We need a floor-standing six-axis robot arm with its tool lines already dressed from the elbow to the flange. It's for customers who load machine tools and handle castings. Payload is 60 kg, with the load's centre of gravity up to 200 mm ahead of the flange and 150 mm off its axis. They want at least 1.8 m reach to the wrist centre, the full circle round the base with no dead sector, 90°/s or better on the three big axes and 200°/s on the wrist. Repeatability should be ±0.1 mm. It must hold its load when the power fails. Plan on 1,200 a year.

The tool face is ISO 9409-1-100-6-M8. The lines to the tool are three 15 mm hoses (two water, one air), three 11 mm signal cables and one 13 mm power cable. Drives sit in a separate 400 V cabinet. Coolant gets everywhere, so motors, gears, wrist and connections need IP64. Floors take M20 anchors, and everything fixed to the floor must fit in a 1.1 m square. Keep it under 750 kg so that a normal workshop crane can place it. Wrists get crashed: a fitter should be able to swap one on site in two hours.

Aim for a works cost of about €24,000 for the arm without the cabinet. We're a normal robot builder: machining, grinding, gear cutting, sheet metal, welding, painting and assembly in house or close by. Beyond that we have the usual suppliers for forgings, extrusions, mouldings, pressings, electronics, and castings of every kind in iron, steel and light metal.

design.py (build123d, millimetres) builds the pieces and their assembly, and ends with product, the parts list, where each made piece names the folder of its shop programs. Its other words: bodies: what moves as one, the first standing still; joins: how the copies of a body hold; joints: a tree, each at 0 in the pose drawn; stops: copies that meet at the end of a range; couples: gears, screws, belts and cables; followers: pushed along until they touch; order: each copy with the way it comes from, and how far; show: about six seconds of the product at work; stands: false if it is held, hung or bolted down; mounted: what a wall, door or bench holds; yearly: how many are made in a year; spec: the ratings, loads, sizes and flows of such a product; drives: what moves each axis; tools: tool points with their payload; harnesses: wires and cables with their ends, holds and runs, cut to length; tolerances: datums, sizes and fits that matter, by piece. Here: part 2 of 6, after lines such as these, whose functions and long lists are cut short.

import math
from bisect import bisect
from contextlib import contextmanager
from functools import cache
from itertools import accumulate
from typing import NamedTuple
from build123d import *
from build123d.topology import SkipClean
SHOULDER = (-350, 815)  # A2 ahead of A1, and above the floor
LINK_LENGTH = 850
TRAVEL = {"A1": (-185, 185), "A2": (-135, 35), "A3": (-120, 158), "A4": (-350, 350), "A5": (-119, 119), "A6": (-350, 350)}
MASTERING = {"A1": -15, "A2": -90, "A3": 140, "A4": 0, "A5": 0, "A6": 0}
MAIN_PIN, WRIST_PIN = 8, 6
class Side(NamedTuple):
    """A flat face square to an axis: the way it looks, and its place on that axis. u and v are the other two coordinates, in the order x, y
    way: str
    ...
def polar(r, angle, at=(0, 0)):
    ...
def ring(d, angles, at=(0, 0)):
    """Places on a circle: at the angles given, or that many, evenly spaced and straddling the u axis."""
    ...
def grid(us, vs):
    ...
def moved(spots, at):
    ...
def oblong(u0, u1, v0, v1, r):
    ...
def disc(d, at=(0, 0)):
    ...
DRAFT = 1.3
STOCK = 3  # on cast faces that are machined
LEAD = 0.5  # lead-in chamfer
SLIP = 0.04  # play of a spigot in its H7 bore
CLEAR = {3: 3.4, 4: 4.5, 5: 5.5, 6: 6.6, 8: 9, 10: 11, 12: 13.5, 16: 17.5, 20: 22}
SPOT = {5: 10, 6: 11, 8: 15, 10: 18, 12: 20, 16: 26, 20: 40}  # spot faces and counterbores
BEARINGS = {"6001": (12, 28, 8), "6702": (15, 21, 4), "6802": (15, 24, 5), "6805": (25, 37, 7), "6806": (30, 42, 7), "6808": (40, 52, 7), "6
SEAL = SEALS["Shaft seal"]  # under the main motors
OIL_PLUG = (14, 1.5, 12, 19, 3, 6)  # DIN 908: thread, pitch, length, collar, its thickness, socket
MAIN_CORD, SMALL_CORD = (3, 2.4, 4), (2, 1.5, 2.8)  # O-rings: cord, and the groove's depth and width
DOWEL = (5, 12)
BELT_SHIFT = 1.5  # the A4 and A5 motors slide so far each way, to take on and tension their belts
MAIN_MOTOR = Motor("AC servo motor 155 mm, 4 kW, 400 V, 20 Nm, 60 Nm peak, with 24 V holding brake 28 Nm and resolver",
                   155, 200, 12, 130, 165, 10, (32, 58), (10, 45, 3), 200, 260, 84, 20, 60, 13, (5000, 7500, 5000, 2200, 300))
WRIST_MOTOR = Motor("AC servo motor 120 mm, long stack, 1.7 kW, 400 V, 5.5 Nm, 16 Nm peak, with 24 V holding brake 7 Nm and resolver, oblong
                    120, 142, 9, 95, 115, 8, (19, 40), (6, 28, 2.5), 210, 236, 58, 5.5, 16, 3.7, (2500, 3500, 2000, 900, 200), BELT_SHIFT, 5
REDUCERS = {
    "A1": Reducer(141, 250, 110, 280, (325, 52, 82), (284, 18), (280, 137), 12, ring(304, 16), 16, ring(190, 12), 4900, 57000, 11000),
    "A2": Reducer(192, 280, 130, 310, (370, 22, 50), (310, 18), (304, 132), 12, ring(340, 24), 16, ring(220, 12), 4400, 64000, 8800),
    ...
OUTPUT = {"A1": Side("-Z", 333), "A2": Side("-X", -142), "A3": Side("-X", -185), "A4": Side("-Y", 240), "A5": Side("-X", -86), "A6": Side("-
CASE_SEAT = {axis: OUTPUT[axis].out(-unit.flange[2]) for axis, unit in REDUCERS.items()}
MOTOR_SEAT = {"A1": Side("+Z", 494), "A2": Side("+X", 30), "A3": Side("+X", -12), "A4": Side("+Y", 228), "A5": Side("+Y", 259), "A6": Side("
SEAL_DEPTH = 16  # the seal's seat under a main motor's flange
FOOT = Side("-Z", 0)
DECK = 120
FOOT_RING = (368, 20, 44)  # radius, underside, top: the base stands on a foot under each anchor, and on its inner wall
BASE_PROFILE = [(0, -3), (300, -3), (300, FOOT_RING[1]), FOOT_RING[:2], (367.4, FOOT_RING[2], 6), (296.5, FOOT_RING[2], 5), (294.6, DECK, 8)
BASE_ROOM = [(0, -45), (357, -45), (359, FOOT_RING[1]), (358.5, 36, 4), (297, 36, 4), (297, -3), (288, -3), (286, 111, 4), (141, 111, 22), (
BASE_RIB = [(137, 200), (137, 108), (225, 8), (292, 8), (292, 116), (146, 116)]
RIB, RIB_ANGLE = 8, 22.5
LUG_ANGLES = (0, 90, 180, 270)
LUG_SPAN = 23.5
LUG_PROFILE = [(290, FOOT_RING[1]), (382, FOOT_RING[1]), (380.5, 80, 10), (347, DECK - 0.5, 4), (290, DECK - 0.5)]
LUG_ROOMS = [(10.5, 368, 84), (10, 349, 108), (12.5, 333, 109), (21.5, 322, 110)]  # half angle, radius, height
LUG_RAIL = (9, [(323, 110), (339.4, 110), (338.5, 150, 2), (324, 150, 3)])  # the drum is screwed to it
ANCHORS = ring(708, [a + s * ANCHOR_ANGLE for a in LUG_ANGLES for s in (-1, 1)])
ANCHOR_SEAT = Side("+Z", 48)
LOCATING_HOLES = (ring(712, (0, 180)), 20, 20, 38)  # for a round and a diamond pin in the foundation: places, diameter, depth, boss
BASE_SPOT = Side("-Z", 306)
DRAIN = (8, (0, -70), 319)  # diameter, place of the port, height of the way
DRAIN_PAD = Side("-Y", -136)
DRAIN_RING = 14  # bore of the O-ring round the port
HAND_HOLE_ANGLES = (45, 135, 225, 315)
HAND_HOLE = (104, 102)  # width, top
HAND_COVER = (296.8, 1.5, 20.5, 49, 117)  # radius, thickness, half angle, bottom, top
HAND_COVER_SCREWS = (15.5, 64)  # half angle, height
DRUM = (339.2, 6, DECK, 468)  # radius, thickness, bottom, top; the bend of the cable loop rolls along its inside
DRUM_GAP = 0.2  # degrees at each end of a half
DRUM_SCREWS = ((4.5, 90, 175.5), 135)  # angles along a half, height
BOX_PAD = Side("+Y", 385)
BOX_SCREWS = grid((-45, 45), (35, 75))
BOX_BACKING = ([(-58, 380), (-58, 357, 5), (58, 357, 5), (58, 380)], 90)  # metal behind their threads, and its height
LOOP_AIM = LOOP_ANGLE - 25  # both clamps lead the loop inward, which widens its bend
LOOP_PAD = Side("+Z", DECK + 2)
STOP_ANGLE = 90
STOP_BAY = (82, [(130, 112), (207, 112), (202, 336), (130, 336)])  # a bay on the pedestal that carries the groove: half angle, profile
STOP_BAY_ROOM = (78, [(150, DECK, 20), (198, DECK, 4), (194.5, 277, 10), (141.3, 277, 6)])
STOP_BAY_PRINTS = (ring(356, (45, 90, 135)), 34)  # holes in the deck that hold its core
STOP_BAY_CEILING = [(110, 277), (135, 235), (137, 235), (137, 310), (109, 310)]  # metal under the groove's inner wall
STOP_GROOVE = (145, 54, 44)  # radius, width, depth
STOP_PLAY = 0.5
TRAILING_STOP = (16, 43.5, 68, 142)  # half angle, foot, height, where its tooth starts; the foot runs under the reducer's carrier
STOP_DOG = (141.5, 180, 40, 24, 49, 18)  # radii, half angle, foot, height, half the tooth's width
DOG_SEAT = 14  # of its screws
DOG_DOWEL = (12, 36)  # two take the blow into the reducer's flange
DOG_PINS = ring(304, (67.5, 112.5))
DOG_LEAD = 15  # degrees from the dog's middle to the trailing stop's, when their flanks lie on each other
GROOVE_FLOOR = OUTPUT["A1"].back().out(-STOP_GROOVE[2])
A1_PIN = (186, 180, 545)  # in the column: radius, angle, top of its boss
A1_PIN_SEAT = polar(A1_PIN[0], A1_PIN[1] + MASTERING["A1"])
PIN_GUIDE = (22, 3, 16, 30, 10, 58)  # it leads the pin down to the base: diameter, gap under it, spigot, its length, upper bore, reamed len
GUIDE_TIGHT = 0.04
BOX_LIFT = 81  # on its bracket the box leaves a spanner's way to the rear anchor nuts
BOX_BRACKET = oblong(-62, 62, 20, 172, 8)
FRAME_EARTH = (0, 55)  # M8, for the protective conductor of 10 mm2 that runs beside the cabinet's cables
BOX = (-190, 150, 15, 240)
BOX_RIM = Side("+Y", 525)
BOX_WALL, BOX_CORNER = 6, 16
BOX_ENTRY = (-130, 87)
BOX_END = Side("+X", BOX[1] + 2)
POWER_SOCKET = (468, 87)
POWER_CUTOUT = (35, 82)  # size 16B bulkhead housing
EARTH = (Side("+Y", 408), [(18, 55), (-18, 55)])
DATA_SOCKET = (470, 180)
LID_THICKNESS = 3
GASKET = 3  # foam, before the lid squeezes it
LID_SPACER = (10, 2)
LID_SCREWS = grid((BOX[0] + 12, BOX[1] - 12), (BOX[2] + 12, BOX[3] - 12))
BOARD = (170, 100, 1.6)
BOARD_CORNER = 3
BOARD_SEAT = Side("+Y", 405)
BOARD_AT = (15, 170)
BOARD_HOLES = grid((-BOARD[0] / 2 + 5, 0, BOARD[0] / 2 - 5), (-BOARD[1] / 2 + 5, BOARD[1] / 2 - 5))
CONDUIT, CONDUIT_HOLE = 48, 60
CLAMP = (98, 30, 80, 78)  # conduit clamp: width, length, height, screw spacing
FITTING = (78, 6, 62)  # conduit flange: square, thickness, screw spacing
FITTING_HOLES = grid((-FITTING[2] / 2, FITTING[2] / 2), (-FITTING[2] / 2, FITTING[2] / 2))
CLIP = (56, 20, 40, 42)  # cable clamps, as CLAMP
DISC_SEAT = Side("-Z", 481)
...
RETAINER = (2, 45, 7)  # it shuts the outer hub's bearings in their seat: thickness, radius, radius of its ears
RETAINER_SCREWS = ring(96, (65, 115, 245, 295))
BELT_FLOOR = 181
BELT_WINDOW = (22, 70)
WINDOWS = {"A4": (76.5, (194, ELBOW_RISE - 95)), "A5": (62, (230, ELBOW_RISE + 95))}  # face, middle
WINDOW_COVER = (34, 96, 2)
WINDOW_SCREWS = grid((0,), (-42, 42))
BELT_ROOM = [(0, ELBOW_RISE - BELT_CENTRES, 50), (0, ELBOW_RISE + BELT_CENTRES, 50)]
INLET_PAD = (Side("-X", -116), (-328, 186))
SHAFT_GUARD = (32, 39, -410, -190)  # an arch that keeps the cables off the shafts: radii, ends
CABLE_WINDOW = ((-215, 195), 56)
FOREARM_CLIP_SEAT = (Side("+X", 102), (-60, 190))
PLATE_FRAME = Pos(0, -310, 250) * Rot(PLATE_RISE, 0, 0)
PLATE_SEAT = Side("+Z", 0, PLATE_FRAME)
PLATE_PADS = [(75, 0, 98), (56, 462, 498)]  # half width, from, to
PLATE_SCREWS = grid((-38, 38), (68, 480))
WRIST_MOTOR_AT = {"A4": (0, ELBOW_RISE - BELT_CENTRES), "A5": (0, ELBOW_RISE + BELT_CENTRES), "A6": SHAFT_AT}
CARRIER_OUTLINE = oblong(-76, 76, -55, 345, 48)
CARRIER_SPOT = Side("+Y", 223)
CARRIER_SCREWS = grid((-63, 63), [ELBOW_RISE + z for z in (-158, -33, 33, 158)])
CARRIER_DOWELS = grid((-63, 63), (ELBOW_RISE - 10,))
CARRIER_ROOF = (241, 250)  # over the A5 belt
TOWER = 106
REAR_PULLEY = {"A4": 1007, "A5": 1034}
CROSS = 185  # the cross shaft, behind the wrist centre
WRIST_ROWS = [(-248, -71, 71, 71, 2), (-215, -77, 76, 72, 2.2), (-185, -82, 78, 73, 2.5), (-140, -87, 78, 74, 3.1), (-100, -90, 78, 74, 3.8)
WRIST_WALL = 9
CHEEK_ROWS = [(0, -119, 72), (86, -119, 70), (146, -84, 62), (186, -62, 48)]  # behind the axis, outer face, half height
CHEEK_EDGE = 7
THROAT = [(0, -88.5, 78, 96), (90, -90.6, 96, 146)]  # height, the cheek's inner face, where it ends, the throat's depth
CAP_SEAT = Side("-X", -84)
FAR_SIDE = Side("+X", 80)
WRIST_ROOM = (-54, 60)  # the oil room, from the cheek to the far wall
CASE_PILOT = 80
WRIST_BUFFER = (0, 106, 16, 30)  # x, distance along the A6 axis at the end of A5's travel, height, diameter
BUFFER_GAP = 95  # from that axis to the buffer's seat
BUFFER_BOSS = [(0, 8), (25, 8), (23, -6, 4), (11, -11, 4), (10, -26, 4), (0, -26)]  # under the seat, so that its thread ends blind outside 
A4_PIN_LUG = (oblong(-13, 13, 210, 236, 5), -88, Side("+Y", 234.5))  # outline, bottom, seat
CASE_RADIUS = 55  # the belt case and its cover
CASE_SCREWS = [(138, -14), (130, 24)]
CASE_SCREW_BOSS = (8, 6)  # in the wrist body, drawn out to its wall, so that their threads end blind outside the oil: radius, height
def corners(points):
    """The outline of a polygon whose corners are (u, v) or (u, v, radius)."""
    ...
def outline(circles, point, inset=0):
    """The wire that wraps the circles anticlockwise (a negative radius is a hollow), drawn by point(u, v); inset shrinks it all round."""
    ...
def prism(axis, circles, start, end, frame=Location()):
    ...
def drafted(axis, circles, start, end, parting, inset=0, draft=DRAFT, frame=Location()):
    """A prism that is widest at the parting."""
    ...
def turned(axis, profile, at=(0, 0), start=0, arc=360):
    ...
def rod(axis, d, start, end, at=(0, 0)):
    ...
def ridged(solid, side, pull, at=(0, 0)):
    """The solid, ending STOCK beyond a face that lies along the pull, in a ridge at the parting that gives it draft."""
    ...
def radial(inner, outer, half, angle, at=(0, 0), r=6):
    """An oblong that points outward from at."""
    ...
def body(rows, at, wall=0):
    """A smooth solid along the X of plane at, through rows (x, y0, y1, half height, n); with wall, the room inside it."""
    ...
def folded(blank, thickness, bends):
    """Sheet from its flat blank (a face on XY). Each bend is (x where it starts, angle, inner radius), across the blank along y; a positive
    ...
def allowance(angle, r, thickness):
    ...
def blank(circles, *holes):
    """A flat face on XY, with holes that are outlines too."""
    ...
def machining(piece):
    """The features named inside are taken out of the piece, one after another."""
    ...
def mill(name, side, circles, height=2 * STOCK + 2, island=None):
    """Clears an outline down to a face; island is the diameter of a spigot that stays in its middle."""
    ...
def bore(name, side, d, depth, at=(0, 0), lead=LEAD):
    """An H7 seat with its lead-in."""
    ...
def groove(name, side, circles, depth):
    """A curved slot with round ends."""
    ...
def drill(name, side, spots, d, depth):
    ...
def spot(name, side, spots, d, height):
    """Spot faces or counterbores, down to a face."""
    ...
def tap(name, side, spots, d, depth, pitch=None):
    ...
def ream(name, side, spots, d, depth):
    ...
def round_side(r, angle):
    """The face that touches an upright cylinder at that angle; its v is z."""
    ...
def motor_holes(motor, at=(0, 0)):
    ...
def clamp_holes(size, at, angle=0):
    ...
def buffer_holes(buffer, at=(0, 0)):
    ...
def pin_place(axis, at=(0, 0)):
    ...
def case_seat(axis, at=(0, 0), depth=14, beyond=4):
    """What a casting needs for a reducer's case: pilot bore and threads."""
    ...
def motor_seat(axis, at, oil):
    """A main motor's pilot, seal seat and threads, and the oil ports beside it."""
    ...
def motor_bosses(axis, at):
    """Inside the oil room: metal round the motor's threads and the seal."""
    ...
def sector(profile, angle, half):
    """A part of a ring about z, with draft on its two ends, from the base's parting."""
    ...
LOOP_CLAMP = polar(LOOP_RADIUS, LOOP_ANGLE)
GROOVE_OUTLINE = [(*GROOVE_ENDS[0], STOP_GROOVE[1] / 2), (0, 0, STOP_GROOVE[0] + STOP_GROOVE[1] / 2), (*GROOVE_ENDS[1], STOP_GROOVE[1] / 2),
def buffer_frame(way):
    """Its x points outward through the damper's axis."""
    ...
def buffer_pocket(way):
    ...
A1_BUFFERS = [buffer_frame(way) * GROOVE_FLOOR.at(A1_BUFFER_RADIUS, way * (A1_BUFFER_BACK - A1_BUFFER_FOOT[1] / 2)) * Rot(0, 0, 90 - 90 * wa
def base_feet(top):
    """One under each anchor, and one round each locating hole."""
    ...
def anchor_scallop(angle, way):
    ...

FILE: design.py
@cache
def base_skin():
    with BuildPart() as skin:
        add(turned("Z", BASE_PROFILE))
        add([sector(LUG_PROFILE, a, LUG_SPAN) for a in LUG_ANGLES])
        add([sector(LUG_RAIL[1], a, LUG_RAIL[0]) for a in LUG_ANGLES])
        add(base_feet(FOOT_RING[1]))
        add(sector(STOP_BAY[1], STOP_ANGLE, STOP_BAY[0]))
        rim = OUTPUT["A1"].level + STOCK + 1
        add(drafted("Z", GROOVE_OUTLINE, GROOVE_FLOOR.level + STOCK, rim, rim, inset=STOCK), mode=Mode.SUBTRACT)
        add([drafted("Z", buffer_pocket(way), GROOVE_FLOOR.level + STOCK, rim, rim, inset=STOCK, frame=buffer_frame(way)) for way in (-1, 1)], mode=Mode.SUBTRACT)
        add(drafted("Z", oblong(-62, 62, 350, BOX_PAD.level + STOCK + 2, 8), FOOT_RING[1], 96, FOOT_RING[1]))
        add(drafted("Z", radial(-52, 52, 18, LOOP_AIM, LOOP_CLAMP), DECK - 5, LOOP_PAD.level, DECK - 5))
        add([anchor_scallop(a, way) for a, way in grid(LUG_ANGLES, (-1, 1))], mode=Mode.SUBTRACT)
    return skin.part


@cache
def base_cores():
    with BuildPart() as core:
        add(turned("Z", BASE_ROOM))
        for half, r, top in LUG_ROOMS:
            add([sector([(270, -25), (r - 1.2, -25), (r, FOOT_RING[1]), (r - 2, top, 12), (270, top)], a, half) for a in LUG_ANGLES])
        add([drafted("Z", radial(275, 325, HAND_HOLE[0] / 2, a), FOOT_RING[2], HAND_HOLE[1], 0) for a in HAND_HOLE_ANGLES])
        add([Rot(0, 0, a + s * RIB_ANGLE) * prism("Y", corners(BASE_RIB), -RIB / 2, RIB / 2) for a in LUG_ANGLES for s in (-1, 1)], mode=Mode.SUBTRACT)
        add([rod("Z", 22, 100, DECK, at) for at in clamp_holes(CLAMP, LOOP_CLAMP, LOOP_AIM)], mode=Mode.SUBTRACT)
        add([*base_feet(FOOT_RING[2]), prism("Z", corners(BOX_BACKING[0]), FOOT_RING[1], BOX_BACKING[1])], mode=Mode.SUBTRACT)
        add(sector(STOP_BAY_CEILING, STOP_ANGLE, STOP_BAY_ROOM[0] - 6), mode=Mode.SUBTRACT)
        add([sector(STOP_BAY_ROOM[1], STOP_ANGLE, STOP_BAY_ROOM[0]), *[rod("Z", STOP_BAY_PRINTS[1], DECK - 25, DECK + 20, at) for at in STOP_BAY_PRINTS[0]]])
    return [core.part]


def make_base():
    unit, top = REDUCERS["A1"], OUTPUT["A1"].back()
    drain, port, way_height = DRAIN
    with BuildPart() as base:
        add(base_skin())
        add(base_cores(), mode=Mode.SUBTRACT)
        with machining(base):
            mill("foot", FOOT, disc(800), STOCK + 1)
            ream("locating holes", FOOT, *LOCATING_HOLES[:3])
            spot("A1 screw seats", BASE_SPOT, unit.output_holes, SPOT[16], 12)
            mill("A1 face", top, disc(416), STOCK + 1)
            groove("stop groove", top, GROOVE_OUTLINE, STOP_GROOVE[2])
            for way in (-1, 1):
                mill("damper pocket", GROOVE_FLOOR._replace(frame=buffer_frame(way)), buffer_pocket(way), STOP_GROOVE[2] + 1)
            tap("damper threads", GROOVE_FLOOR, [tuple(place.position)[:2] for place in A1_BUFFERS], 6, 14)
            spot("drain O-ring seat", top.out(-SMALL_CORD[1]), [port], DRAIN_RING + 2 * SMALL_CORD[0] + 0.2, 2)
            mill("drain pad", DRAIN_PAD, oblong(-40, 40, way_height - 13, top.level + 2, 0))
            drill("drain well", top, [port], drain, top.level - way_height + drain / 2 + 1)
            drill("drain way", DRAIN_PAD, [(0, way_height)], drain, port[1] - DRAIN_PAD.level)
            tap("drain port", DRAIN_PAD, [(0, way_height)], OIL_PLUG[0], 16, OIL_PLUG[1])
            ream("mastering hole", top, [A1_PIN_SEAT], MAIN_PIN, 12)
            bore("A1 pilot", top, unit.spigot, 32, lead=1)
            drill("A1 screw holes", top, unit.output_holes, CLEAR[16], 32)
            spot("anchor seats", ANCHOR_SEAT, ANCHORS, SPOT[20], 4)
            drill("anchor holes", FOOT, ANCHORS, CLEAR[20], ANCHOR_SEAT.level + 1)
            tap("clamp threads", LOOP_PAD, clamp_holes(CLAMP, LOOP_CLAMP, LOOP_AIM), 6, 14)
            mill("box pad", BOX_PAD, oblong(-80, 80, -14, 112, 12))
            tap("bracket and earth threads", BOX_PAD, BOX_SCREWS + [FRAME_EARTH], 8, 17)
            for half in (0, 180):
                for a in DRUM_SCREWS[0]:
                    tap("drum thread", round_side(DRUM[0], half + a), [(0, DRUM_SCREWS[1])], 6, 20)
            for a in HAND_HOLE_ANGLES:
                for way in (-1, 1):
                    tap("cover thread", round_side(HAND_COVER[0], a + way * HAND_COVER_SCREWS[0]), [(0, HAND_COVER_SCREWS[1])], 6, 13)
    return base.part


def arc_outline(inner, outer, half, r=0):
    """A part of a ring about z, which lies toward +y; r rounds its corners."""
    first, last = 90 - half, 90 + half
    return [(*polar(outer - r, first), r), (0, 0, outer), (*polar(outer - r, last), r), (*polar(inner + r, last), r), (0, 0, -inner), (*polar(inner + r, first), r)]


TRAILING_OUTLINE = arc_outline(*[STOP_GROOVE[0] + way * (STOP_GROOVE[1] / 2 - STOP_PLAY) for way in (-1, 1)], TRAILING_STOP[0])
DOG_OUTLINE = arc_outline(*STOP_DOG[:3], 4)
DOG_HOLES = [(x, y) for x, y in REDUCERS["A1"].case_holes if y > abs(x)]


def make_trailing_stop():
    half, foot, height, tooth = TRAILING_STOP
    with BuildPart() as stop:
        add(prism("Z", TRAILING_OUTLINE, 0, height))
        with machining(stop):
            mill("foot", Side("+Z", foot), oblong(-65, 65, tooth - 46, tooth, 11), height - foot + 1)
            for way in (-1, 1):
                mill("flank", Side("+Z", foot, Rot(0, 0, way * DOG_LEAD)), oblong(-STOP_DOG[5], STOP_DOG[5], tooth - 20, tooth + 48, 11), height - foot + 1)
    return stop.part


@cache
def dog_skin():
    inner, outer, half, foot, height, tooth = STOP_DOG
    tip = tooth - (height - foot) * math.tan(math.radians(DRAFT))
    front = [(-130, -10), (130, -10), (130, foot), (tooth, foot, 3), (tip, height, 2), (-tip, height, 2), (-tooth, foot, 3), (-130, foot)]
    with BuildPart() as skin:
        add(drafted("Z", DOG_OUTLINE, -STOCK, height + 1, -STOCK))
        add(prism("Y", corners(front), 0, outer + 1), mode=Mode.INTERSECT)
    return skin.part


def make_stop_dog():
    inner, outer, half, foot, height, tooth = STOP_DOG
    seat, screw = Side("-Z", 0), REDUCERS["A1"].case_screw
    with BuildPart() as dog:
        add(dog_skin())
        with machining(dog):
            mill("seat", seat, oblong(-135, 135, 88, outer + 18, 11), STOCK + 1)
            drill("screw holes", seat, DOG_HOLES, CLEAR[screw], foot + 2)
            ream("dowel holes", seat, DOG_PINS, DOG_DOWEL[0], DOG_DOWEL[1] / 2)
            for x, y in DOG_HOLES:
                mill("screw seat", Side("+Z", DOG_SEAT), [(x, y - inward, SPOT[screw] / 2 + 0.5) for inward in (0, 20)], height - DOG_SEAT)
    return dog.part


def rolled_hole(radius, thickness, angle, z, d):
    """A large hole is cut in the flat, so its flanks point at the axis once the sheet is rolled."""
    slope = math.tan(d / 2 / (radius + thickness / 2))
    return Solid.make_loft([round_side(r, angle).at(0, z) * Wire.make_ellipse(r * slope, d / 2) for r in (radius - d / 8, radius + thickness + 1)])


def rolled(radius, thickness, bottom, top, start, end, holes):
    """Sheet rolled about z; holes are (angle, height, diameter)."""
    with BuildPart() as shell:
        add(turned("Z", [(radius, bottom), (radius + thickness, bottom), (radius + thickness, top), (radius, top)], start=start, arc=end - start))
        add([rolled_hole(radius, thickness, a, z, d) if d > radius / 10 else round_side(radius, a).at(0, z, -d / 8) * Solid.make_cylinder(d / 2, d / 4 + thickness)
             for a, z, d in holes], mode=Mode.SUBTRACT)
    return shell.part


DRUM_HOLES = [(a, DRUM_SCREWS[1], 7) for a in DRUM_SCREWS[0]]
DRUM_ENTRY = (math.degrees(math.acos((BOX_ENTRY[0] + 14) / DRUM[0])), BOX_ENTRY[1] + BOX_LIFT + 2, 88)
HAND_COVER_HOLES = [(way * HAND_COVER_SCREWS[0], HAND_COVER_SCREWS[1], 7) for way in (-1, 1)]


def make_drum_front():
    return rolled(*DRUM, DRUM_GAP, 180 - DRUM_GAP, DRUM_HOLES)


def make_drum_rear():
    return rolled(*DRUM, DRUM_GAP, 180 - DRUM_GAP, DRUM_HOLES + [DRUM_ENTRY])


def make_hand_hole_cover():
    radius, thickness, half, bottom, top = HAND_COVER
    return rolled(radius, thickness, bottom, top, -half, half, HAND_COVER_HOLES)


BOX_OUTLINE = oblong(*BOX, BOX_CORNER)
BOX_FLOOR = Side("+Y", BOX_PAD.level + 9)
BOX_INLET = Side("-Y", BOX_PAD.level)
POWER_SOCKET_HOLES = moved(grid((-16, 16), (-51.5, 51.5)), POWER_SOCKET)  # size 16B bulkhead housing
DATA_SOCKET_HOLES = moved(grid((-10, 10), (-10, 10)), DATA_SOCKET)  # M23 square flange


@cache
def box_skin():
    rim, front = BOX_RIM.level + STOCK, BOX_PAD.level
    with BuildPart() as skin:
        add(drafted("Y", BOX_OUTLINE, front + 2, rim, rim))
        fillet(skin.faces().sort_by(Axis.Y)[0].edges(), 5)
        add(drafted("Y", oblong(-62, 62, 22, 96, 8), front - 2, front + 4, front + 4, draft=3))
        add(drafted("Y", oblong(BOX_ENTRY[0] - 42, BOX_ENTRY[0] + 42, BOX_ENTRY[1] - 42, BOX_ENTRY[1] + 42, 8), front - 2, front + 4, front + 4, draft=3))
        add(drafted("Y", oblong(BOX[1] - 12, BOX_END.level + STOCK + 1, 23, 205, 4), 438, rim, rim))
    return skin.part


@cache
def box_cores():
    rim = BOX_RIM.level + STOCK
    with BuildPart() as core:
        add(drafted("Y", BOX_OUTLINE, BOX_FLOOR.level, rim + 30, rim, inset=BOX_WALL))
        fillet(core.faces().sort_by(Axis.Y)[0].edges(), 4)
        add([rod("Y", 20, BOX_PAD.level, rim, at) for at in LID_SCREWS], mode=Mode.SUBTRACT)
        add([rod("Y", 9, BOX_PAD.level, BOARD_SEAT.level + 1.5, at) for at in moved(BOARD_HOLES, BOARD_AT)], mode=Mode.SUBTRACT)
        add([rod("Y", 14, BOX_PAD.level, EARTH[0].level + 1.5, at) for at in EARTH[1]], mode=Mode.SUBTRACT)
        add(drafted("Y", disc(CONDUIT_HOLE - 2, BOX_ENTRY), BOX_PAD.level - 25, BOX_FLOOR.level + 2, BOX_FLOOR.level + 2))
    return [core.part]


def make_connector_box():
    (y, z), (wide, high) = POWER_SOCKET, POWER_CUTOUT
    with BuildPart() as box:
        add(box_skin())
        add(box_cores(), mode=Mode.SUBTRACT)
        with machining(box):
            mill("mounting pads", BOX_INLET, oblong(BOX[0], 80, 5, 230, 12), 3)
            drill("mounting holes", BOX_INLET, BOX_SCREWS, CLEAR[8], 11)
            tap("conduit flange threads", BOX_INLET, moved(FITTING_HOLES, BOX_ENTRY), 5, 11)
            mill("rim", BOX_RIM, oblong(BOX[0] - 10, BOX[1] + 15, BOX[2] - 10, BOX[3] + 10, 12), STOCK + 1)
            tap("lid threads", BOX_RIM, LID_SCREWS, 6, 13)
            spot("board posts", BOARD_SEAT, moved(BOARD_HOLES, BOARD_AT), 11, 3)
            tap("board threads", BOARD_SEAT, moved(BOARD_HOLES, BOARD_AT), 3, 8)
            spot("earth posts", EARTH[0], EARTH[1], SPOT[8], 3)
            tap("earth threads", EARTH[0], EARTH[1], 6, 13)
            mill("socket pad", BOX_END, oblong(425, 540, 7, 220, 12))
            mill("power socket opening", BOX_END.out(-14), oblong(y - wide / 2, y + wide / 2, z - high / 2, z + high / 2, 6), 14)
            drill("data socket hole", BOX_END, [DATA_SOCKET], 20, 14)
            tap("power socket threads", BOX_END, POWER_SOCKET_HOLES, 4, 12)
            tap("data socket threads", BOX_END, DATA_SOCKET_HOLES, 3, 12)
    return box.part


def plate(face, thickness):
    with BuildPart() as sheet:
        extrude(face, amount=thickness, dir=(0, 0, 1))
    return sheet.part


def lid_blank():
    return blank(BOX_OUTLINE, *[disc(CLEAR[6], at) for at in LID_SCREWS])


def box_bracket_blank():
    """Its y is the base's z."""
    return blank(BOX_BRACKET, *[disc(CLEAR[8], at) for at in BOX_SCREWS + [FRAME_EARTH]])


def make_box_bracket():
    return bracket(box_bracket_blank(), (8, moved(BOX_SCREWS, (0, BOX_LIFT))))


def make_box_lid():
    return plate(lid_blank(), LID_THICKNESS)


def gasket_window():
    """Along the inside of the box's rim, and round its four screw bosses."""
    x0, x1, z0, z1 = BOX
    points = []
    for x, z, across, up, order in ((x0, z0, 1, 1, 1), (x1, z0, -1, 1, -1), (x1, z1, -1, -1, 1), (x0, z1, 1, -1, -1)):
        points += [(x + across * u, z + up * v, r) for u, v, r in ((BOX_WALL, 22, 2), (22, 22, 10), (22, BOX_WALL, 2))][::order]
    return points


def make_lid_gasket():
    return plate(blank(BOX_OUTLINE, corners(gasket_window()), *[disc(LID_SPACER[0], at) for at in LID_SCREWS]), GASKET)


def make_resolver_board():
    with BuildPart() as board:
        with BuildSketch():
            RectangleRounded(*BOARD[:2], BOARD_CORNER)
            with Locations(*BOARD_HOLES):
                Circle(1.6, mode=Mode.SUBTRACT)
        extrude(amount=BOARD[2])
    return board.part


# ================================================================ column
def column_slab(wall):
    """The shoulder housing with its two cheeks, less a wall all round."""
    x, lean = COLUMN_RIGHT
    with BuildPart() as slab:
        add(drafted("X", COLUMN_OUTLINE, COLUMN_LEFT + wall, 170, 0, inset=wall, draft=1.15))
        split(bisect_by=Plane((x - wall, 0, SHOULDER[1]), z_dir=(1, 0, lean)), keep=Keep.BOTTOM)
        sides = [face for face in slab.faces().filter_by(GeomType.PLANE) if abs(face.normal_at().X) > 0.9]
        fillet([edge for face in sides for edge in face.edges()], 4 if wall else 7)
    return slab.part


def scallop(angle, wall=0):
    """The groove in the shoulder's rim; with wall, the metal round it."""
    half = SCALLOP_WIDTH / 2 + wall
    wires = []
    for x, floor in SCALLOP:
        x, slim = x + math.copysign(wall, x) * bool(x), abs(x) * math.tan(math.radians(2))
        wires.append(outline(radial(floor - wall, SHOULDER_RADIUS + 30 - slim, half - slim, angle, SHOULDER, 14), Side("+X", x).point))
    return Solid.make_loft(wires, ruled=True)


@cache
def column_hub():
    return ridged(turned("Z", COLUMN_HUB), CASE_SEAT["A1"], "X") & prism("X", oblong(-300, 300, 300, 600, 0), -HUB_FLATS, HUB_FLATS)


@cache
def column_skin():
    inner, outer, half, top = A2_STOP
    seat, at = COLUMN_CLIP_SEAT
    with BuildPart() as skin:
        add(column_slab(0))
        add(column_hub())
        add([drafted("X", radial(inner, outer + 18, half, a, SHOULDER), top, COLUMN_LEFT + 4, COLUMN_LEFT, draft=3) for a in A2_STOP_ANGLES])
        add(drafted("X", oblong(-15, 15, DISC_SEAT.level + 6, A1_PIN[2], 5), -HUB_FLATS + 1, COLUMN_LEFT + 4, COLUMN_LEFT))
        add(drafted("X", oblong(at[0] - 14, at[0] + 14, at[1] - 31, at[1] + 31, 10), 134, seat.level + 2, 134, draft=3))
        add([drafted("X", disc(LIFT_THREAD[3], at), face.out(-18).level, face.out(2).level, face.out(-18).level, draft=3) for face, at in LIFT_CHEEKS])
    return skin.part


@cache
def column_cores():
    with BuildPart() as oil_room:
        add(turned("X", A2_ROOM, SHOULDER))
        add(motor_bosses("A2", SHOULDER), mode=Mode.SUBTRACT)
    with BuildPart() as hollow:
        add(column_slab(COLUMN_WALL))
        add([turned("X", A2_POT, SHOULDER), column_hub(), *[scallop(a, COLUMN_WALL + 1) for a in SCALLOP_ANGLES]], mode=Mode.SUBTRACT)
        add([drafted("X", radial(220, 260, 17, a, SHOULDER), -130, -95, -130) for a in SCALLOP_ANGLES], mode=Mode.SUBTRACT)
        add([face.at(*at, -LIFT_THREAD[1] - 3) * Solid.make_cylinder(LIFT_THREAD[2] / 2 + 2, LIFT_THREAD[1]) for face, at in LIFT_CHEEKS], mode=Mode.SUBTRACT)
        top, (x, y) = LIFT_TOP
        add(prism("X", oblong(y - 18, y + 18, top.level - LIFT_THREAD[1] - 12, top.level, 12), x - 18, COLUMN_RIGHT[0]), mode=Mode.SUBTRACT)
        add(drafted("X", corners([(*p, 12) for p in MOTOR_BAY[0]]), *MOTOR_BAY[1:], 0))
        add(ridged(turned("Z", COLUMN_HUB_ROOM), Side("-Z", 380), "X"))
    return [oil_room.part, hollow.part, *[scallop(a) for a in SCALLOP_ANGLES]]

def make_column():
    seat, at = COLUMN_CLIP_SEAT
    with BuildPart() as column:
        add(column_skin())
        add(column_cores(), mode=Mode.SUBTRACT)
        with machining(column):
            mill("A1 face", CASE_SEAT["A1"], disc(360))
            case_seat("A1", depth=24)
            mill("disc seat", DISC_SEAT, disc(420), 14, island=DISC[1] - 4)
            tap("disc threads", DISC_SEAT, DISC_SCREWS, 8, 24)
            mill("A2 recess", CASE_SEAT["A2"], disc(A2_RECESS, SHOULDER), 32)
            case_seat("A2", SHOULDER, 25)
            tap("limiter threads", Side("-X", A2_STOP[3]), SCALLOP_SCREWS[:1], 12, 50)
            tap("limiter threads", Side("-X", COLUMN_LEFT), SCALLOP_SCREWS[1:], 12, 26)
            ream("A2 mastering hole", Side("-X", A2_STOP[3]), [polar(*A2_PIN, SHOULDER)], MAIN_PIN, 12)
            ream("A1 pin guide seat", DISC_SEAT, [polar(*A1_PIN[:2])], PIN_GUIDE[2], A1_PIN[2] - DISC_SEAT.level + 2)
            mill("motor face", MOTOR_SEAT["A2"], disc(244, SHOULDER), STOCK + 1)
            motor_seat("A2", SHOULDER, A2_OIL)
            mill("clamp pad", seat, oblong(at[0] - 26, at[0] + 26, at[1] - 42, at[1] + 42, 12), 3)
            tap("clamp threads", seat, clamp_holes(CLIP, at, 90), 6, 13)
            for (face, place), through in zip([LIFT_TOP, *LIFT_CHEEKS], (0, 7, 7)):
                spot("lifting seat", face, [place], LIFT_THREAD[2], 5)
                tap("lifting thread", face, [place], LIFT_THREAD[0], LIFT_THREAD[1] + through)
    return column.part


def pin_guide_profile():
    d, gap, spigot, length, upper, reamed = PIN_GUIDE
    shoulder, r = DISC_SEAT.level - OUTPUT["A1"].level - gap, (spigot + GUIDE_TIGHT) / 2
    cone = (upper - MAIN_PIN) / 2 * math.tan(math.radians(20))
    return [(MAIN_PIN / 2, 0), (d / 2 - 1, 0), (d / 2, 1), (d / 2, shoulder), (r, shoulder), (r, shoulder + length - 1), (r - 1, shoulder + length),
            (upper / 2, shoulder + length), (upper / 2, reamed + cone), (MAIN_PIN / 2, reamed)]


def make_pin_guide():
    with BuildPart() as guide:
        add(turned("Z", pin_guide_profile()))
    return guide.part


ADAPTER_SCREWS = ring(190, 8)
ADAPTER_PILOT = 150
ADAPTER_OIL = ring(186, (0, 180))  # filler and vent, each with a channel to the reducer's middle
ADAPTER_SEAT = OUTPUT["A1"].out(-REDUCERS["A1"].body[1]).back()
ADAPTER_SPOT = MOTOR_SEAT["A1"].out(-10)


def adapter_profile():
    top, foot, r = MOTOR_SEAT["A1"].level, ADAPTER_SEAT.level, MAIN_MOTOR.spigot / 2
    return eased([(SEAL[0] / 2 + 2, foot - 4), ((ADAPTER_PILOT - SLIP) / 2, foot - 4), ((ADAPTER_PILOT - SLIP) / 2, foot), (108, foot), (108, top), (r, top), (r, top - 4),
                  (SEAL[1] / 2, top - 4), (SEAL[1] / 2, top - SEAL_DEPTH), (SEAL[0] / 2 + 2, top - SEAL_DEPTH)])


def eased(profile, size=LEAD):
    """A turned profile with its outside corners chamfered."""
    way = math.copysign(1, sum(a[0] * b[1] - b[0] * a[1] for a, b in zip(profile, profile[1:] + profile[:1])))
    points = []
    for before, corner, after in zip(profile[-1:] + profile[:-1], profile, profile[1:] + profile[:1]):
        here = Vector(*corner)
        a, b = Vector(*before) - here, Vector(*after) - here
        if corner[0] and way * b.cross(a).Z > 0 and min(a.length, b.length) > 2.5 * size and abs(a.dot(b)) < 1e-6:
            points += [tuple(here + side.normalized() * size)[:2] for side in (a, b)]
        else:
            points.append(corner)
    return points


def make_motor_adapter():
    top = MOTOR_SEAT["A1"]
    with BuildPart() as adapter:
        add(turned("Z", adapter_profile()))
        with machining(adapter):
            spot("counterbores", ADAPTER_SPOT, ADAPTER_SCREWS, SPOT[8], 11)
            drill("screw holes", ADAPTER_SPOT, ADAPTER_SCREWS, CLEAR[8], 15)
            tap("motor threads", top, motor_holes(MAIN_MOTOR), MAIN_MOTOR.screw, 27)
            for x, y in ADAPTER_OIL:
                mill("oil channel", ADAPTER_SEAT.back().out(-5), [(x, y, 6.5), (math.copysign(ADAPTER_PILOT / 2 - 10, x), y, 6.5)], 10)
            tap("oil ports", top, ADAPTER_OIL, OIL_PLUG[0], 27, OIL_PLUG[1])
    return adapter.part


DISC_TAPPED = clamp_holes(CLAMP, LOOP_CLAMP, LOOP_AIM) + HOOD_SCREWS


def disc_blank():
    return blank(disc(DISC[0]), disc(DISC[1]) + disc(PIN_GUIDE[0] + 4, polar(*A1_PIN[:2])), RISER_SLOT, disc(BRANCH_HOLE[1], BRANCH_HOLE[0]),
                 *[disc(CLEAR[8], at) for at in DISC_SCREWS])


def make_disc():
    with BuildPart() as cover:
        extrude(disc_blank(), amount=DISC[2], dir=(0, 0, 1))
        with machining(cover):
            tap("clamp and hood threads", Side("+Z", DISC[2]), DISC_TAPPED, 6, DISC[2] + 2)
    return cover.part


def hood_flat():
    """Blank and bends. The blank's x runs from the front foot over the top, and its y is the column's -x."""
    x0, x1, front, back, height, t, foot = HOOD
    bend, flats = allowance(90, t, t), [foot - t, height - 4 * t, back - front - 4 * t, height - 4 * t, foot - t]
    starts = [sum(flats[:k + 1]) + k * bend for k in range(4)]
    along = lambda y: y - front + (foot if y < front else starts[1] + bend - 2 * t if y < back else starts[3] + bend - t + front - back)
    holes = [disc(7, (along(y), -x)) for x, y in HOOD_SCREWS] + [disc(CLEAR[5], (along(y), -x)) for x, y in moved(FITTING_HOLES, RISER)]
    end, notch = sum(flats) + 4 * bend, starts[2] - 4
    face = blank(corners([(0, -x1, 5), (notch, -x1, 5), (notch, -HOOD_NOTCH, 3), (end, -HOOD_NOTCH, 5), (end, -x0, 5), (0, -x0, 5)]), disc(CONDUIT_HOLE, (along(RISER[1]), -RISER[0])), *holes)
    return face, [(x, angle, t) for x, angle in zip(starts, (90, -90, -90, 90))]


def make_conduit_hood():
    face, bends = hood_flat()
    with BuildPart() as hood:
        add(folded(face, HOOD[5], bends))
    return hood.part


# ================================================================ link arm
def beyond(line, x, lean=0, smooth=False):
    """All that lies between a line of (x, z) and the level x, across the link."""
    point = lambda u, v: Vector(u - 300 * lean, -300, v)
    ends = [(x, line[-1][1]), (x, line[0][1])]
    if smooth:
        wire = Wire([Edge.make_spline([point(*p) for p in line]), *Wire.make_polygon([point(*p) for p in (line[-1], *ends, line[0])], close=False).edges()])
    else:
        wire = outline(corners(line + ends), point)
    return Solid.extrude(Face(wire), (600 * lean, 600, 0))


def shifted(line, x):
    return [(p[0] + x, *p[1:]) for p in line]


def link_channel(wall):
    """Between the side walls, which thin toward their edges."""
    return Solid.make_loft([outline(LINK_OUTLINE, Side("+X", x).point, wall + (x + 400) * math.tan(math.radians(DRAFT - 0.2)) + 2) for x in (-400, -210)], ruled=True)


def a3_pin_place():
    return polar(A3_PIN, A3_STOP_ANGLES[0] + MASTERING["A3"] - 90, ELBOW)


@cache
def link_skin():
    seat, r, angle = A2_BUFFER
    with BuildPart() as skin:
        add(drafted("X", LINK_OUTLINE, -400, -140, LINK_PARTING, draft=1.1))
        add(beyond(LINK_INNER, -100), mode=Mode.SUBTRACT)
        fillet([edge for face in skin.faces() if face.normal_at().X > 0.5 for edge in face.edges()
                if any(abs(f.normal_at().X) < 0.1 for f in skin.faces() if any(edge.is_same(e) for e in f.edges()))], 6)
        add(beyond(LINK_EDGE, -460, LINK_EDGE_LEAN, smooth=True), mode=Mode.SUBTRACT)
        add(link_channel(LINK_WALL) & beyond(LINK_FLOOR, -460), mode=Mode.SUBTRACT)
        add(prism("Y", corners(LINK_NOTCH), 0, 300), mode=Mode.SUBTRACT)
        add(turned("X", [(0, -160), (148, -160), (140, OUTPUT["A2"].level + STOCK), (0, OUTPUT["A2"].level + STOCK)]))
        add(drafted("X", radial(172, A2_WEDGE[1], BUFFER[0] / 2, angle, r=14), LINK_PARTING - 2, seat.level + 2, LINK_PARTING))
        add(drafted("X", radial(185, A2_PIN[0] + 16, 16, A2_PIN[1], r=14), LINK_PARTING - 6, seat.level - 1, LINK_PARTING))
        add([drafted("X", disc(22, at), LINK_CLAMP_SEAT.level - 2, -268, -268, draft=3) for at in LINK_POSTS])
        add(drafted("X", LINK_PAD[0], LINK_PAD[1] - 16, LINK_PAD[1], LINK_PAD[1] - 16, draft=3))
        add(drafted("X", oblong(-54, 54, LINK_CLAMP - 19, LINK_CLAMP + 19, 10), LINK_CLAMP_SEAT.level - 2, -262, -262, draft=3))
    return skin.part


@cache
def link_cores():
    past, taper, fall = RELIEF_BACKING
    rim, back = ELBOW_RELIEF / 2 + past, OUTPUT["A3"].level - LINK_WALL
    with BuildPart() as core:
        add(drafted("X", LINK_OUTLINE, -300, -150, LINK_PARTING, inset=LINK_WALL + 1, draft=1.1) & prism("X", oblong(-300, 300, 0, LINK_LENGTH, 0), -400, 0))
        add([beyond(shifted(LINK_INNER, -LINK_WALL - 3), -100), beyond(shifted(LINK_FLOOR, LINK_WALL - 1), -460)], mode=Mode.SUBTRACT)
        add([rod("X", 20, -290, -258, at) for at in clamp_holes(CLAMP, (0, LINK_CLAMP)) + LINK_POSTS], mode=Mode.SUBTRACT)
        add(turned("X", [(0, back), (rim, back), (rim + taper, back + fall), (0, back + fall)], ELBOW), mode=Mode.SUBTRACT)
        add(rod("X", 22, -260, -170, a3_pin_place()), mode=Mode.SUBTRACT)
        add(prism("X", oblong(-40, 40, 640, 690, 10), -212, -150), mode=Mode.SUBTRACT)
        add([rod("X", 2 * r, floor, -100, at) for at, r, floor in LINK_CUPS], mode=Mode.SUBTRACT)
        add([turned("X", [(0, floor), (r - 3, floor, 12), (r - 1, LINK_PARTING - 14), (r - 3, -300), (0, -300)], at) for at, r, floor in LINK_CUPS])
        add([turned("X", [(0, -115), (REDUCERS[axis].spigot / 2 - 5, -115), (REDUCERS[axis].spigot / 2 - 2.5, floor - 1), (0, floor - 1)], at)
             for axis, (at, r, floor) in zip(("A2", "A3"), LINK_CUPS)])
        add(drafted("X", disc(LINK_PRINT[1], LINK_PRINT[0]), -310, -255, -255))
    return [core.part]


def make_link_arm():
    seat, r, angle = A2_BUFFER
    with BuildPart() as link:
        add(link_skin())
        add(link_cores(), mode=Mode.SUBTRACT)
        with machining(link):
            mill("A2 face", OUTPUT["A2"].back(), disc(300), STOCK + 1)
            mill("A3 face", OUTPUT["A3"].back(), disc(ELBOW_RELIEF, ELBOW), 24)
            mill("buffer pad", seat, radial(160, A2_WEDGE[1] + 12, BUFFER[0] - 6, angle, r=12), 3)
            for axis, at in (("A2", (0, 0)), ("A3", ELBOW)):
                unit, face = REDUCERS[axis], OUTPUT[axis].back()
                bore(f"{axis} pilot", face, unit.spigot, 28, at, 1)
                drill(f"{axis} screw holes", face, moved(unit.output_holes, at), CLEAR[unit.output_screw], 28)
            tap("A2 buffer threads", seat, buffer_holes(A2_BUFFER), BUFFER_SCREW, 19)
            tap("A3 buffer threads", A3_BUFFER[0], buffer_holes(A3_BUFFER, ELBOW), BUFFER_SCREW, 19)
            for (face, *place), at in ((A2_BUFFER, (0, 0)), (A3_BUFFER, ELBOW)):
                ream("buffer dowel hole", face, [polar(*place, at)], BUFFER_DOWEL[0], BUFFER_DOWEL[1] / 2)
            ream("A2 mastering hole", seat, [polar(*A2_PIN)], MAIN_PIN, 57)
            ream("A3 mastering hole", OUTPUT["A3"].back(), [a3_pin_place()], MAIN_PIN, 64)
            for axis, at in (("A2", (0, 0)), ("A3", ELBOW)):
                spot(f"{axis} screw seats", LINK_SPOTS[axis], moved(REDUCERS[axis].output_holes, at), SPOT[REDUCERS[axis].output_screw], 4)
            mill("clamp pad", LINK_CLAMP_SEAT, oblong(-66, 66, LINK_CLAMP - 31, LINK_CLAMP + 31, 12), 3)
            spot("posts", LINK_CLAMP_SEAT, LINK_POSTS, SPOT[16], 3)
            tap("clamp, cover and earth threads", LINK_CLAMP_SEAT, clamp_holes(CLAMP, (0, LINK_CLAMP)) + LINK_POSTS, 6, 14)
    return link.part


def link_cover_flat():
    """Blank and bends. The blank's y is the link's z, and its x runs from the edge of the rear side."""
    width, start, end, t, depth = LINK_COVER
    side, bend = depth - 2 * t, allowance(90, t, t)
    middle = side + bend + width / 2 - 2 * t
    face = blank(oblong(0, 2 * middle, start, end, 6), *[disc(CLEAR[6], (middle + y, z)) for y, z in LINK_COVER_SCREWS])
    return face, [(x, -90, t) for x in (side, 2 * middle - side - bend)]


def make_link_cover():
    face, bends = link_cover_flat()
    with BuildPart() as cover:
        add(folded(face, LINK_COVER[3], bends))
    return cover.part


# ================================================================ forearm
FOREARM_PLANE = Plane((0, 0, 0), x_dir=(0, -1, 0), z_dir=(-1, 0, 0))


def window_sides(axis):
    return [Side("+X", WINDOWS[axis][0]), Side("-X", -WINDOWS[axis][0])]


def belt_windows(axis, wall):
    """The two windows of a belt, with their faces and threads."""
    (y, z), (width, length), half = WINDOWS[axis][1], BELT_WINDOW, WINDOW_COVER[1] / 2 + 4
    for side in window_sides(axis):
        mill("window face", side, oblong(y - 36, y + 36, z - half, z + half, 11) if axis == "A5" else oblong(y - 29, y + 32, z - half - 10, z + half + 10, 12), 16)
        mill("belt window", side.out(-wall), [(y, z + way * (length - width) / 2, width / 2) for way in (-1, 1)], wall + 1)
        tap("window threads", side, moved(WINDOW_SCREWS, (y, z)), 5, 11)


def a3_stop(angle, start, end):
    inner, outer, half = A3_STOP[:3]
    return drafted("X", radial(inner, outer + 4, half + 4, angle, r=10), start, end, 0)


def hub_neck(wall=0):
    """The notch under the elbow, between the reducer's flange and the motor's; with wall, the metal round it."""
    profile, top = A3_NECK
    below = lambda start, end: prism("X", oblong(-200, 200, -200, top + wall, 0), start, end)
    return below(profile[0][1] - wall, profile[-1][1] + wall) if wall else turned("X", profile) & below(-200, 0)


@cache
def forearm_skin():
    (pad, inlet), (seat, clip) = INLET_PAD, FOREARM_CLIP_SEAT
    half = FITTING[0] / 2 + 3
    with BuildPart() as skin:
        add(ridged(ridged(body(FOREARM_ROWS, FOREARM_PLANE), FOREARM_NOSE, "X"), FOREARM_BACK, "X"))
        add(turned("X", FOREARM_HUB) - hub_neck())
        add([drafted("X", oblong(start, end, -60 if start < 100 else -30, STOCK + 1, 5), -wide, wide, 0, frame=PLATE_FRAME) for wide, start, end in PLATE_PADS])
        lower, upper = [a3_stop(a, *A3_STOP[3:]) for a in A3_STOP_ANGLES]
        add([lower & turned("X", A3_GUSSET), upper])
        add(drafted("X", oblong(inlet[0] - half, inlet[0] + half, inlet[1] - half, inlet[1] + half, 10), pad.level - 2, -20, -60))
        add(drafted("X", oblong(clip[0] - 14, clip[0] + 14, clip[1] - 31, clip[1] + 31, 10), 60, seat.level + 2, 60, draft=3))
        face, (y, z) = WINDOWS["A4"]
        add(drafted("X", oblong(y - 22, FOREARM_BACK.level + STOCK, z - WINDOW_COVER[1] / 2 - 5, z + WINDOW_COVER[1] / 2 + 5, 2.5), -face - STOCK, face + STOCK, 0))
    return skin.part


@cache
def forearm_cores():
    (pad, inlet), (window, d) = INLET_PAD, CABLE_WINDOW
    with BuildPart() as oil_room:
        add(turned("X", A3_ROOM))
        add(motor_bosses("A3", (0, 0)), mode=Mode.SUBTRACT)
    with BuildPart() as hollow:
        add(body(FOREARM_ROWS, FOREARM_PLANE, FOREARM_WALL) & prism("Y", oblong(-200, 200, -200, 400, 0), NOSE_ROOM[-1][1] - 4, BELT_FLOOR - FOREARM_WALL))
        add(prism("Y", WALL_BOSS, *BEARING_WALL), mode=Mode.SUBTRACT)
        inner, outer = [prism("Y", [(*SHAFT_AT, r), (0, 0, r)], *SHAFT_GUARD[2:]) for r in SHAFT_GUARD[:2]]
        add(outer - inner, mode=Mode.SUBTRACT)
        add(turned("X", FOREARM_HUB_ROOM) - hub_neck(FOREARM_WALL))
        add(turned("X", A3_POT), mode=Mode.SUBTRACT)
        add(ridged(turned("Y", NOSE_ROOM, SHAFT_AT), Side("-Y", -570), "X"))
        add([drafted("X", disc(CONDUIT_HOLE, inlet), pad.level - 30, -50, -50), drafted("X", disc(d, window), 50, 135, 50)])
        add(rod("Y", WALL_HOLE - 2 * STOCK, BEARING_WALL[0] - 5, BEARING_WALL[1] + 5, SHAFT_AT))
        add(ridged(prism("Y", BELT_ROOM, BELT_FLOOR, 260), Side("+Y", 245), "X") - prism("Y", WALL_BOSS, BEARING_WALL[0], BEARING_WALL[1] + 2))
    return [oil_room.part, hollow.part]


def make_forearm():
    (pad, inlet), (seat, clip) = INLET_PAD, FOREARM_CLIP_SEAT
    wall, bearing = Side("+Y", BEARING_WALL[1]), BEARINGS["6812"]
    with BuildPart() as arm:
        add(forearm_skin())
        add(forearm_cores(), mode=Mode.SUBTRACT)
        with machining(arm):
            mill("A3 recess", CASE_SEAT["A3"], disc(A3_RECESS), 37)
            case_seat("A3", depth=26)
            ream("A3 mastering hole", Side("-X", A3_STOP[3]), [polar(A3_PIN, A3_STOP_ANGLES[0])], MAIN_PIN, 12)
            belt_windows("A4", 40)
            mill("conduit pad", pad, oblong(inlet[0] - 54, inlet[0] + 54, inlet[1] - 54, inlet[1] + 54, 12), 3)
            tap("conduit flange threads", pad, moved(FITTING_HOLES, inlet), 5, 12)
            mill("motor face", MOTOR_SEAT["A3"], disc(206), STOCK + 1)
            motor_seat("A3", (0, 0), A3_OIL)
            mill("clamp pad", seat, oblong(clip[0] - 26, clip[0] + 26, clip[1] - 42, clip[1] + 42, 12), 3)
            tap("clamp threads", seat, clamp_holes(CLIP, clip, 90), 6, 13)
            mill("wrist face", FOREARM_NOSE, disc(190, SHAFT_AT))
            bore("A4 reducer pilot", FOREARM_NOSE, REDUCERS["A4"].pilot[0], 34, SHAFT_AT, 1)
            ream("A4 mastering hole", FOREARM_NOSE, [pin_place("A4", SHAFT_AT)], WRIST_PIN, 8)
            tap("A4 reducer threads", FOREARM_NOSE, moved(REDUCERS["A4"].case_holes, SHAFT_AT), 6, 16)
            mill("carrier face", FOREARM_BACK, oblong(-86, 86, -65, 355, 12))
            mill("bearing wall", wall, [(x, z, r + 3) for x, z, r in WALL_BOSS], 3)
            bore("outer hub bearing seat", wall, bearing[1], 2 * bearing[2], SHAFT_AT)
            bore("hub hole", wall.out(-2 * bearing[2]), WALL_HOLE, BEARING_WALL[1] - BEARING_WALL[0] - 2 * bearing[2] + 2, SHAFT_AT, 0)
            tap("retainer threads", wall, moved(RETAINER_SCREWS, SHAFT_AT), 5, 12)
            tap("carrier threads", FOREARM_BACK, CARRIER_SCREWS, 8, 18)
            ream("carrier dowel holes", FOREARM_BACK, CARRIER_DOWELS, DOWEL[0], DOWEL[1] / 2)
            for wide, start, end in PLATE_PADS:
                mill("plate pad", PLATE_SEAT, oblong(-wide - 12, wide + 12, start - 12, end + 12, 12), 6)
            tap("plate threads", PLATE_SEAT, PLATE_SCREWS, 6, 14)
    return arm.part


def window_blank():
    width, length, thickness = WINDOW_COVER
    return blank(oblong(-width / 2, width / 2, -length / 2, length / 2, 6), *[disc(CLEAR[5], at) for at in WINDOW_SCREWS])


def make_window_cover():
    return plate(window_blank(), WINDOW_COVER[2])


def retainer_blank():
    thickness, r, ear = RETAINER
    ears = [(*at, ear) for at in RETAINER_SCREWS]
    return blank([(0, 0, r), *ears[:2], (0, 0, r), *ears[2:]], disc(WALL_HOLE), *[disc(CLEAR[5], at) for at in RETAINER_SCREWS])


def make_bearing_retainer():
    return plate(retainer_blank(), RETAINER[0])


@cache
def carrier_skin():
    foot, half = FOREARM_BACK.level - STOCK, TOWER / 2
    with BuildPart() as skin:
        add(drafted("Y", CARRIER_OUTLINE, foot, CARRIER_SPOT.level + 1, foot))
        for axis, (x, z) in WRIST_MOTOR_AT.items():
            top = MOTOR_SEAT[axis].level + 2
            add(drafted("Y", oblong(x - half, x + half, z - half, z + half, 10), foot + 5, top, top - 20 - (top - foot), inset=-0.023 * (20 + top - foot)))
        face, (y, z) = WINDOWS["A5"]
        add(drafted("Y", oblong(-face - STOCK, face + STOCK, z - WINDOW_COVER[1] / 2 - 2, z + WINDOW_COVER[1] / 2 + 2, 3), foot + 5, CARRIER_ROOF[1], foot))
    return skin.part


@cache
def carrier_cores():
    foot = FOREARM_BACK.level - STOCK
    with BuildPart() as core:
        add(drafted("Y", [(*WRIST_MOTOR_AT["A4"], 45), (*WRIST_MOTOR_AT["A5"], 45)], foot - 25, foot, foot))
        add(drafted("Y", [(*SHAFT_AT, 45), (*WRIST_MOTOR_AT["A5"], 45)], foot, CARRIER_ROOF[0], foot))
        for axis, at in WRIST_MOTOR_AT.items():
            add(drafted("Y", disc(89, at), foot, MOTOR_SEAT[axis].level + 22, foot))
    return [core.part]


def make_motor_carrier():
    foot = FOREARM_BACK.back()
    with BuildPart() as carrier:
        add(carrier_skin())
        add(carrier_cores(), mode=Mode.SUBTRACT)
        with machining(carrier):
            mill("mounting face", foot, oblong(-86, 86, -65, 355, 12), STOCK + 1)
            drill("screw holes", foot, CARRIER_SCREWS, CLEAR[8], 13)
            ream("dowel holes", foot, CARRIER_DOWELS, DOWEL[0], 14)
            spot("screw seats", CARRIER_SPOT, CARRIER_SCREWS, 14, 3)
            for axis, (x, z) in WRIST_MOTOR_AT.items():
                mill(f"{axis} motor face", MOTOR_SEAT[axis], oblong(x - 60, x + 60, z - 58, z + 58, 11), 3)
                name, play = ("clearance", 2 * BELT_SHIFT) if axis in REAR_PULLEY else ("pilot", 0)
                bore(f"{axis} motor {name}", MOTOR_SEAT[axis], WRIST_MOTOR.spigot + play, 16.5 if axis == "A4" else 5, (x, z))
                tap(f"{axis} motor threads", foot if axis == "A4" else MOTOR_SEAT[axis], motor_holes(WRIST_MOTOR, (x, z)), WRIST_MOTOR.screw, 22 if axis == "A4" else 13)
            belt_windows("A5", 20)
    return carrier.part


# ================================================================ wrist
WRIST_PLANE = Plane((0, 0, 0), x_dir=(0, -1, 0), z_dir=(0, 0, 1))
WRIST_BACK = OUTPUT["A4"].back()
CROSS_AT = (CROSS, 0)
WRIST_BUFFER_AT = (WRIST_BUFFER[0], -WRIST_BUFFER[1])


def throat(wall=0):
    """The room in which the swivel housing swings."""
    wires = []
    for way, (z, inner, end, depth) in ((-1, THROAT[1]), (1, THROAT[0]), (1, THROAT[1])):
        plan = [(inner - wall, -130), (120, -130), (120, depth + wall), (inner + 18 - wall, depth + wall, 10), (inner - wall, end + wall, 10)]
        wires.append(outline(corners(plan), Side("+Z", way * z).point))
    return Solid.make_loft(wires, ruled=True)


def buffer_seat(way):
    """On the throat's flank, square to the swivel housing at the end of its travel."""
    return Side("-Z" if way > 0 else "+Z", way * BUFFER_GAP, Rot(-way * TRAVEL["A5"][1], 0, 0))


@cache
def wrist_skin():
    lean, (_, face, r) = math.tan(math.radians(DRAFT)), CHEEK_ROWS[0]
    across = lambda x, half: corners([(x, 0), (x + half * lean, -half, CHEEK_EDGE), (-50, -half), (-50, half), (x + half * lean, half, CHEEK_EDGE)])
    with BuildPart() as cheek:
        add(Solid.make_loft([outline(across(x, half), Side("+Y", y).point) for y, x, half in CHEEK_ROWS], ruled=True))
        add(turned("X", [(0, face), (r, face + r * lean, CHEEK_EDGE), (r, -50), (0, -50)], start=90, arc=180))
    with BuildPart() as skin:
        add(ridged(body(WRIST_ROWS, WRIST_PLANE), WRIST_BACK, "Z"))
        add(cheek.part)
        add(ridged(prism("X", [(CROSS - 1, 0, CASE_RADIUS + 1), (90, 0, CASE_RADIUS + 1)], 20, 95), FAR_SIDE, "Z"))
        add(ridged(turned("X", [(0, -95), (31, -95), (36, -60), (0, -60)], CROSS_AT), CAP_SEAT.out(-1.5), "Z"))
        add(drafted("Z", A4_PIN_LUG[0], A4_PIN_LUG[1], -60, 0))
        add(throat(), mode=Mode.SUBTRACT)
        add(ridged(turned("X", [(0, -93), (65, -93), (62, -75), (0, -75)]), OUTPUT["A5"].back().out(-1), "Z"))
    return skin.part


@cache
def wrist_cores():
    (near, far), (r, height) = WRIST_ROOM, CASE_SCREW_BOSS
    with BuildPart() as core:
        add(body(WRIST_ROWS, WRIST_PLANE, WRIST_WALL) & prism("X", oblong(100, 214, -90, 90, 0), near, far))
        add([prism("X", [(y, z, r), (y, math.copysign(90, z), r + 2)], far - height, far + 1) for y, z in CASE_SCREWS], mode=Mode.SUBTRACT)
        add(throat(WRIST_WALL), mode=Mode.SUBTRACT)
        add([buffer_seat(way).at(*WRIST_BUFFER_AT) * turned("Z", BUFFER_BOSS) for way in (1, -1)], mode=Mode.SUBTRACT)
        add(ridged(rod("Y", REDUCERS["A4"].spigot - 6, 205, 290), Side("+Y", 270), "Z"))
        add(ridged(rod("X", CASE_PILOT - 4, -44, 130, CROSS_AT), Side("+X", 110), "Z"))
        add(ridged(rod("X", 21, -130, -50, CROSS_AT), Side("-X", -105), "Z"))
    return [core.part, ridged(ridged(rod("X", REDUCERS["A5"].spigot - 6, -160, -40), Side("-X", -135), "Z"), Side("+X", -65), "Z")]
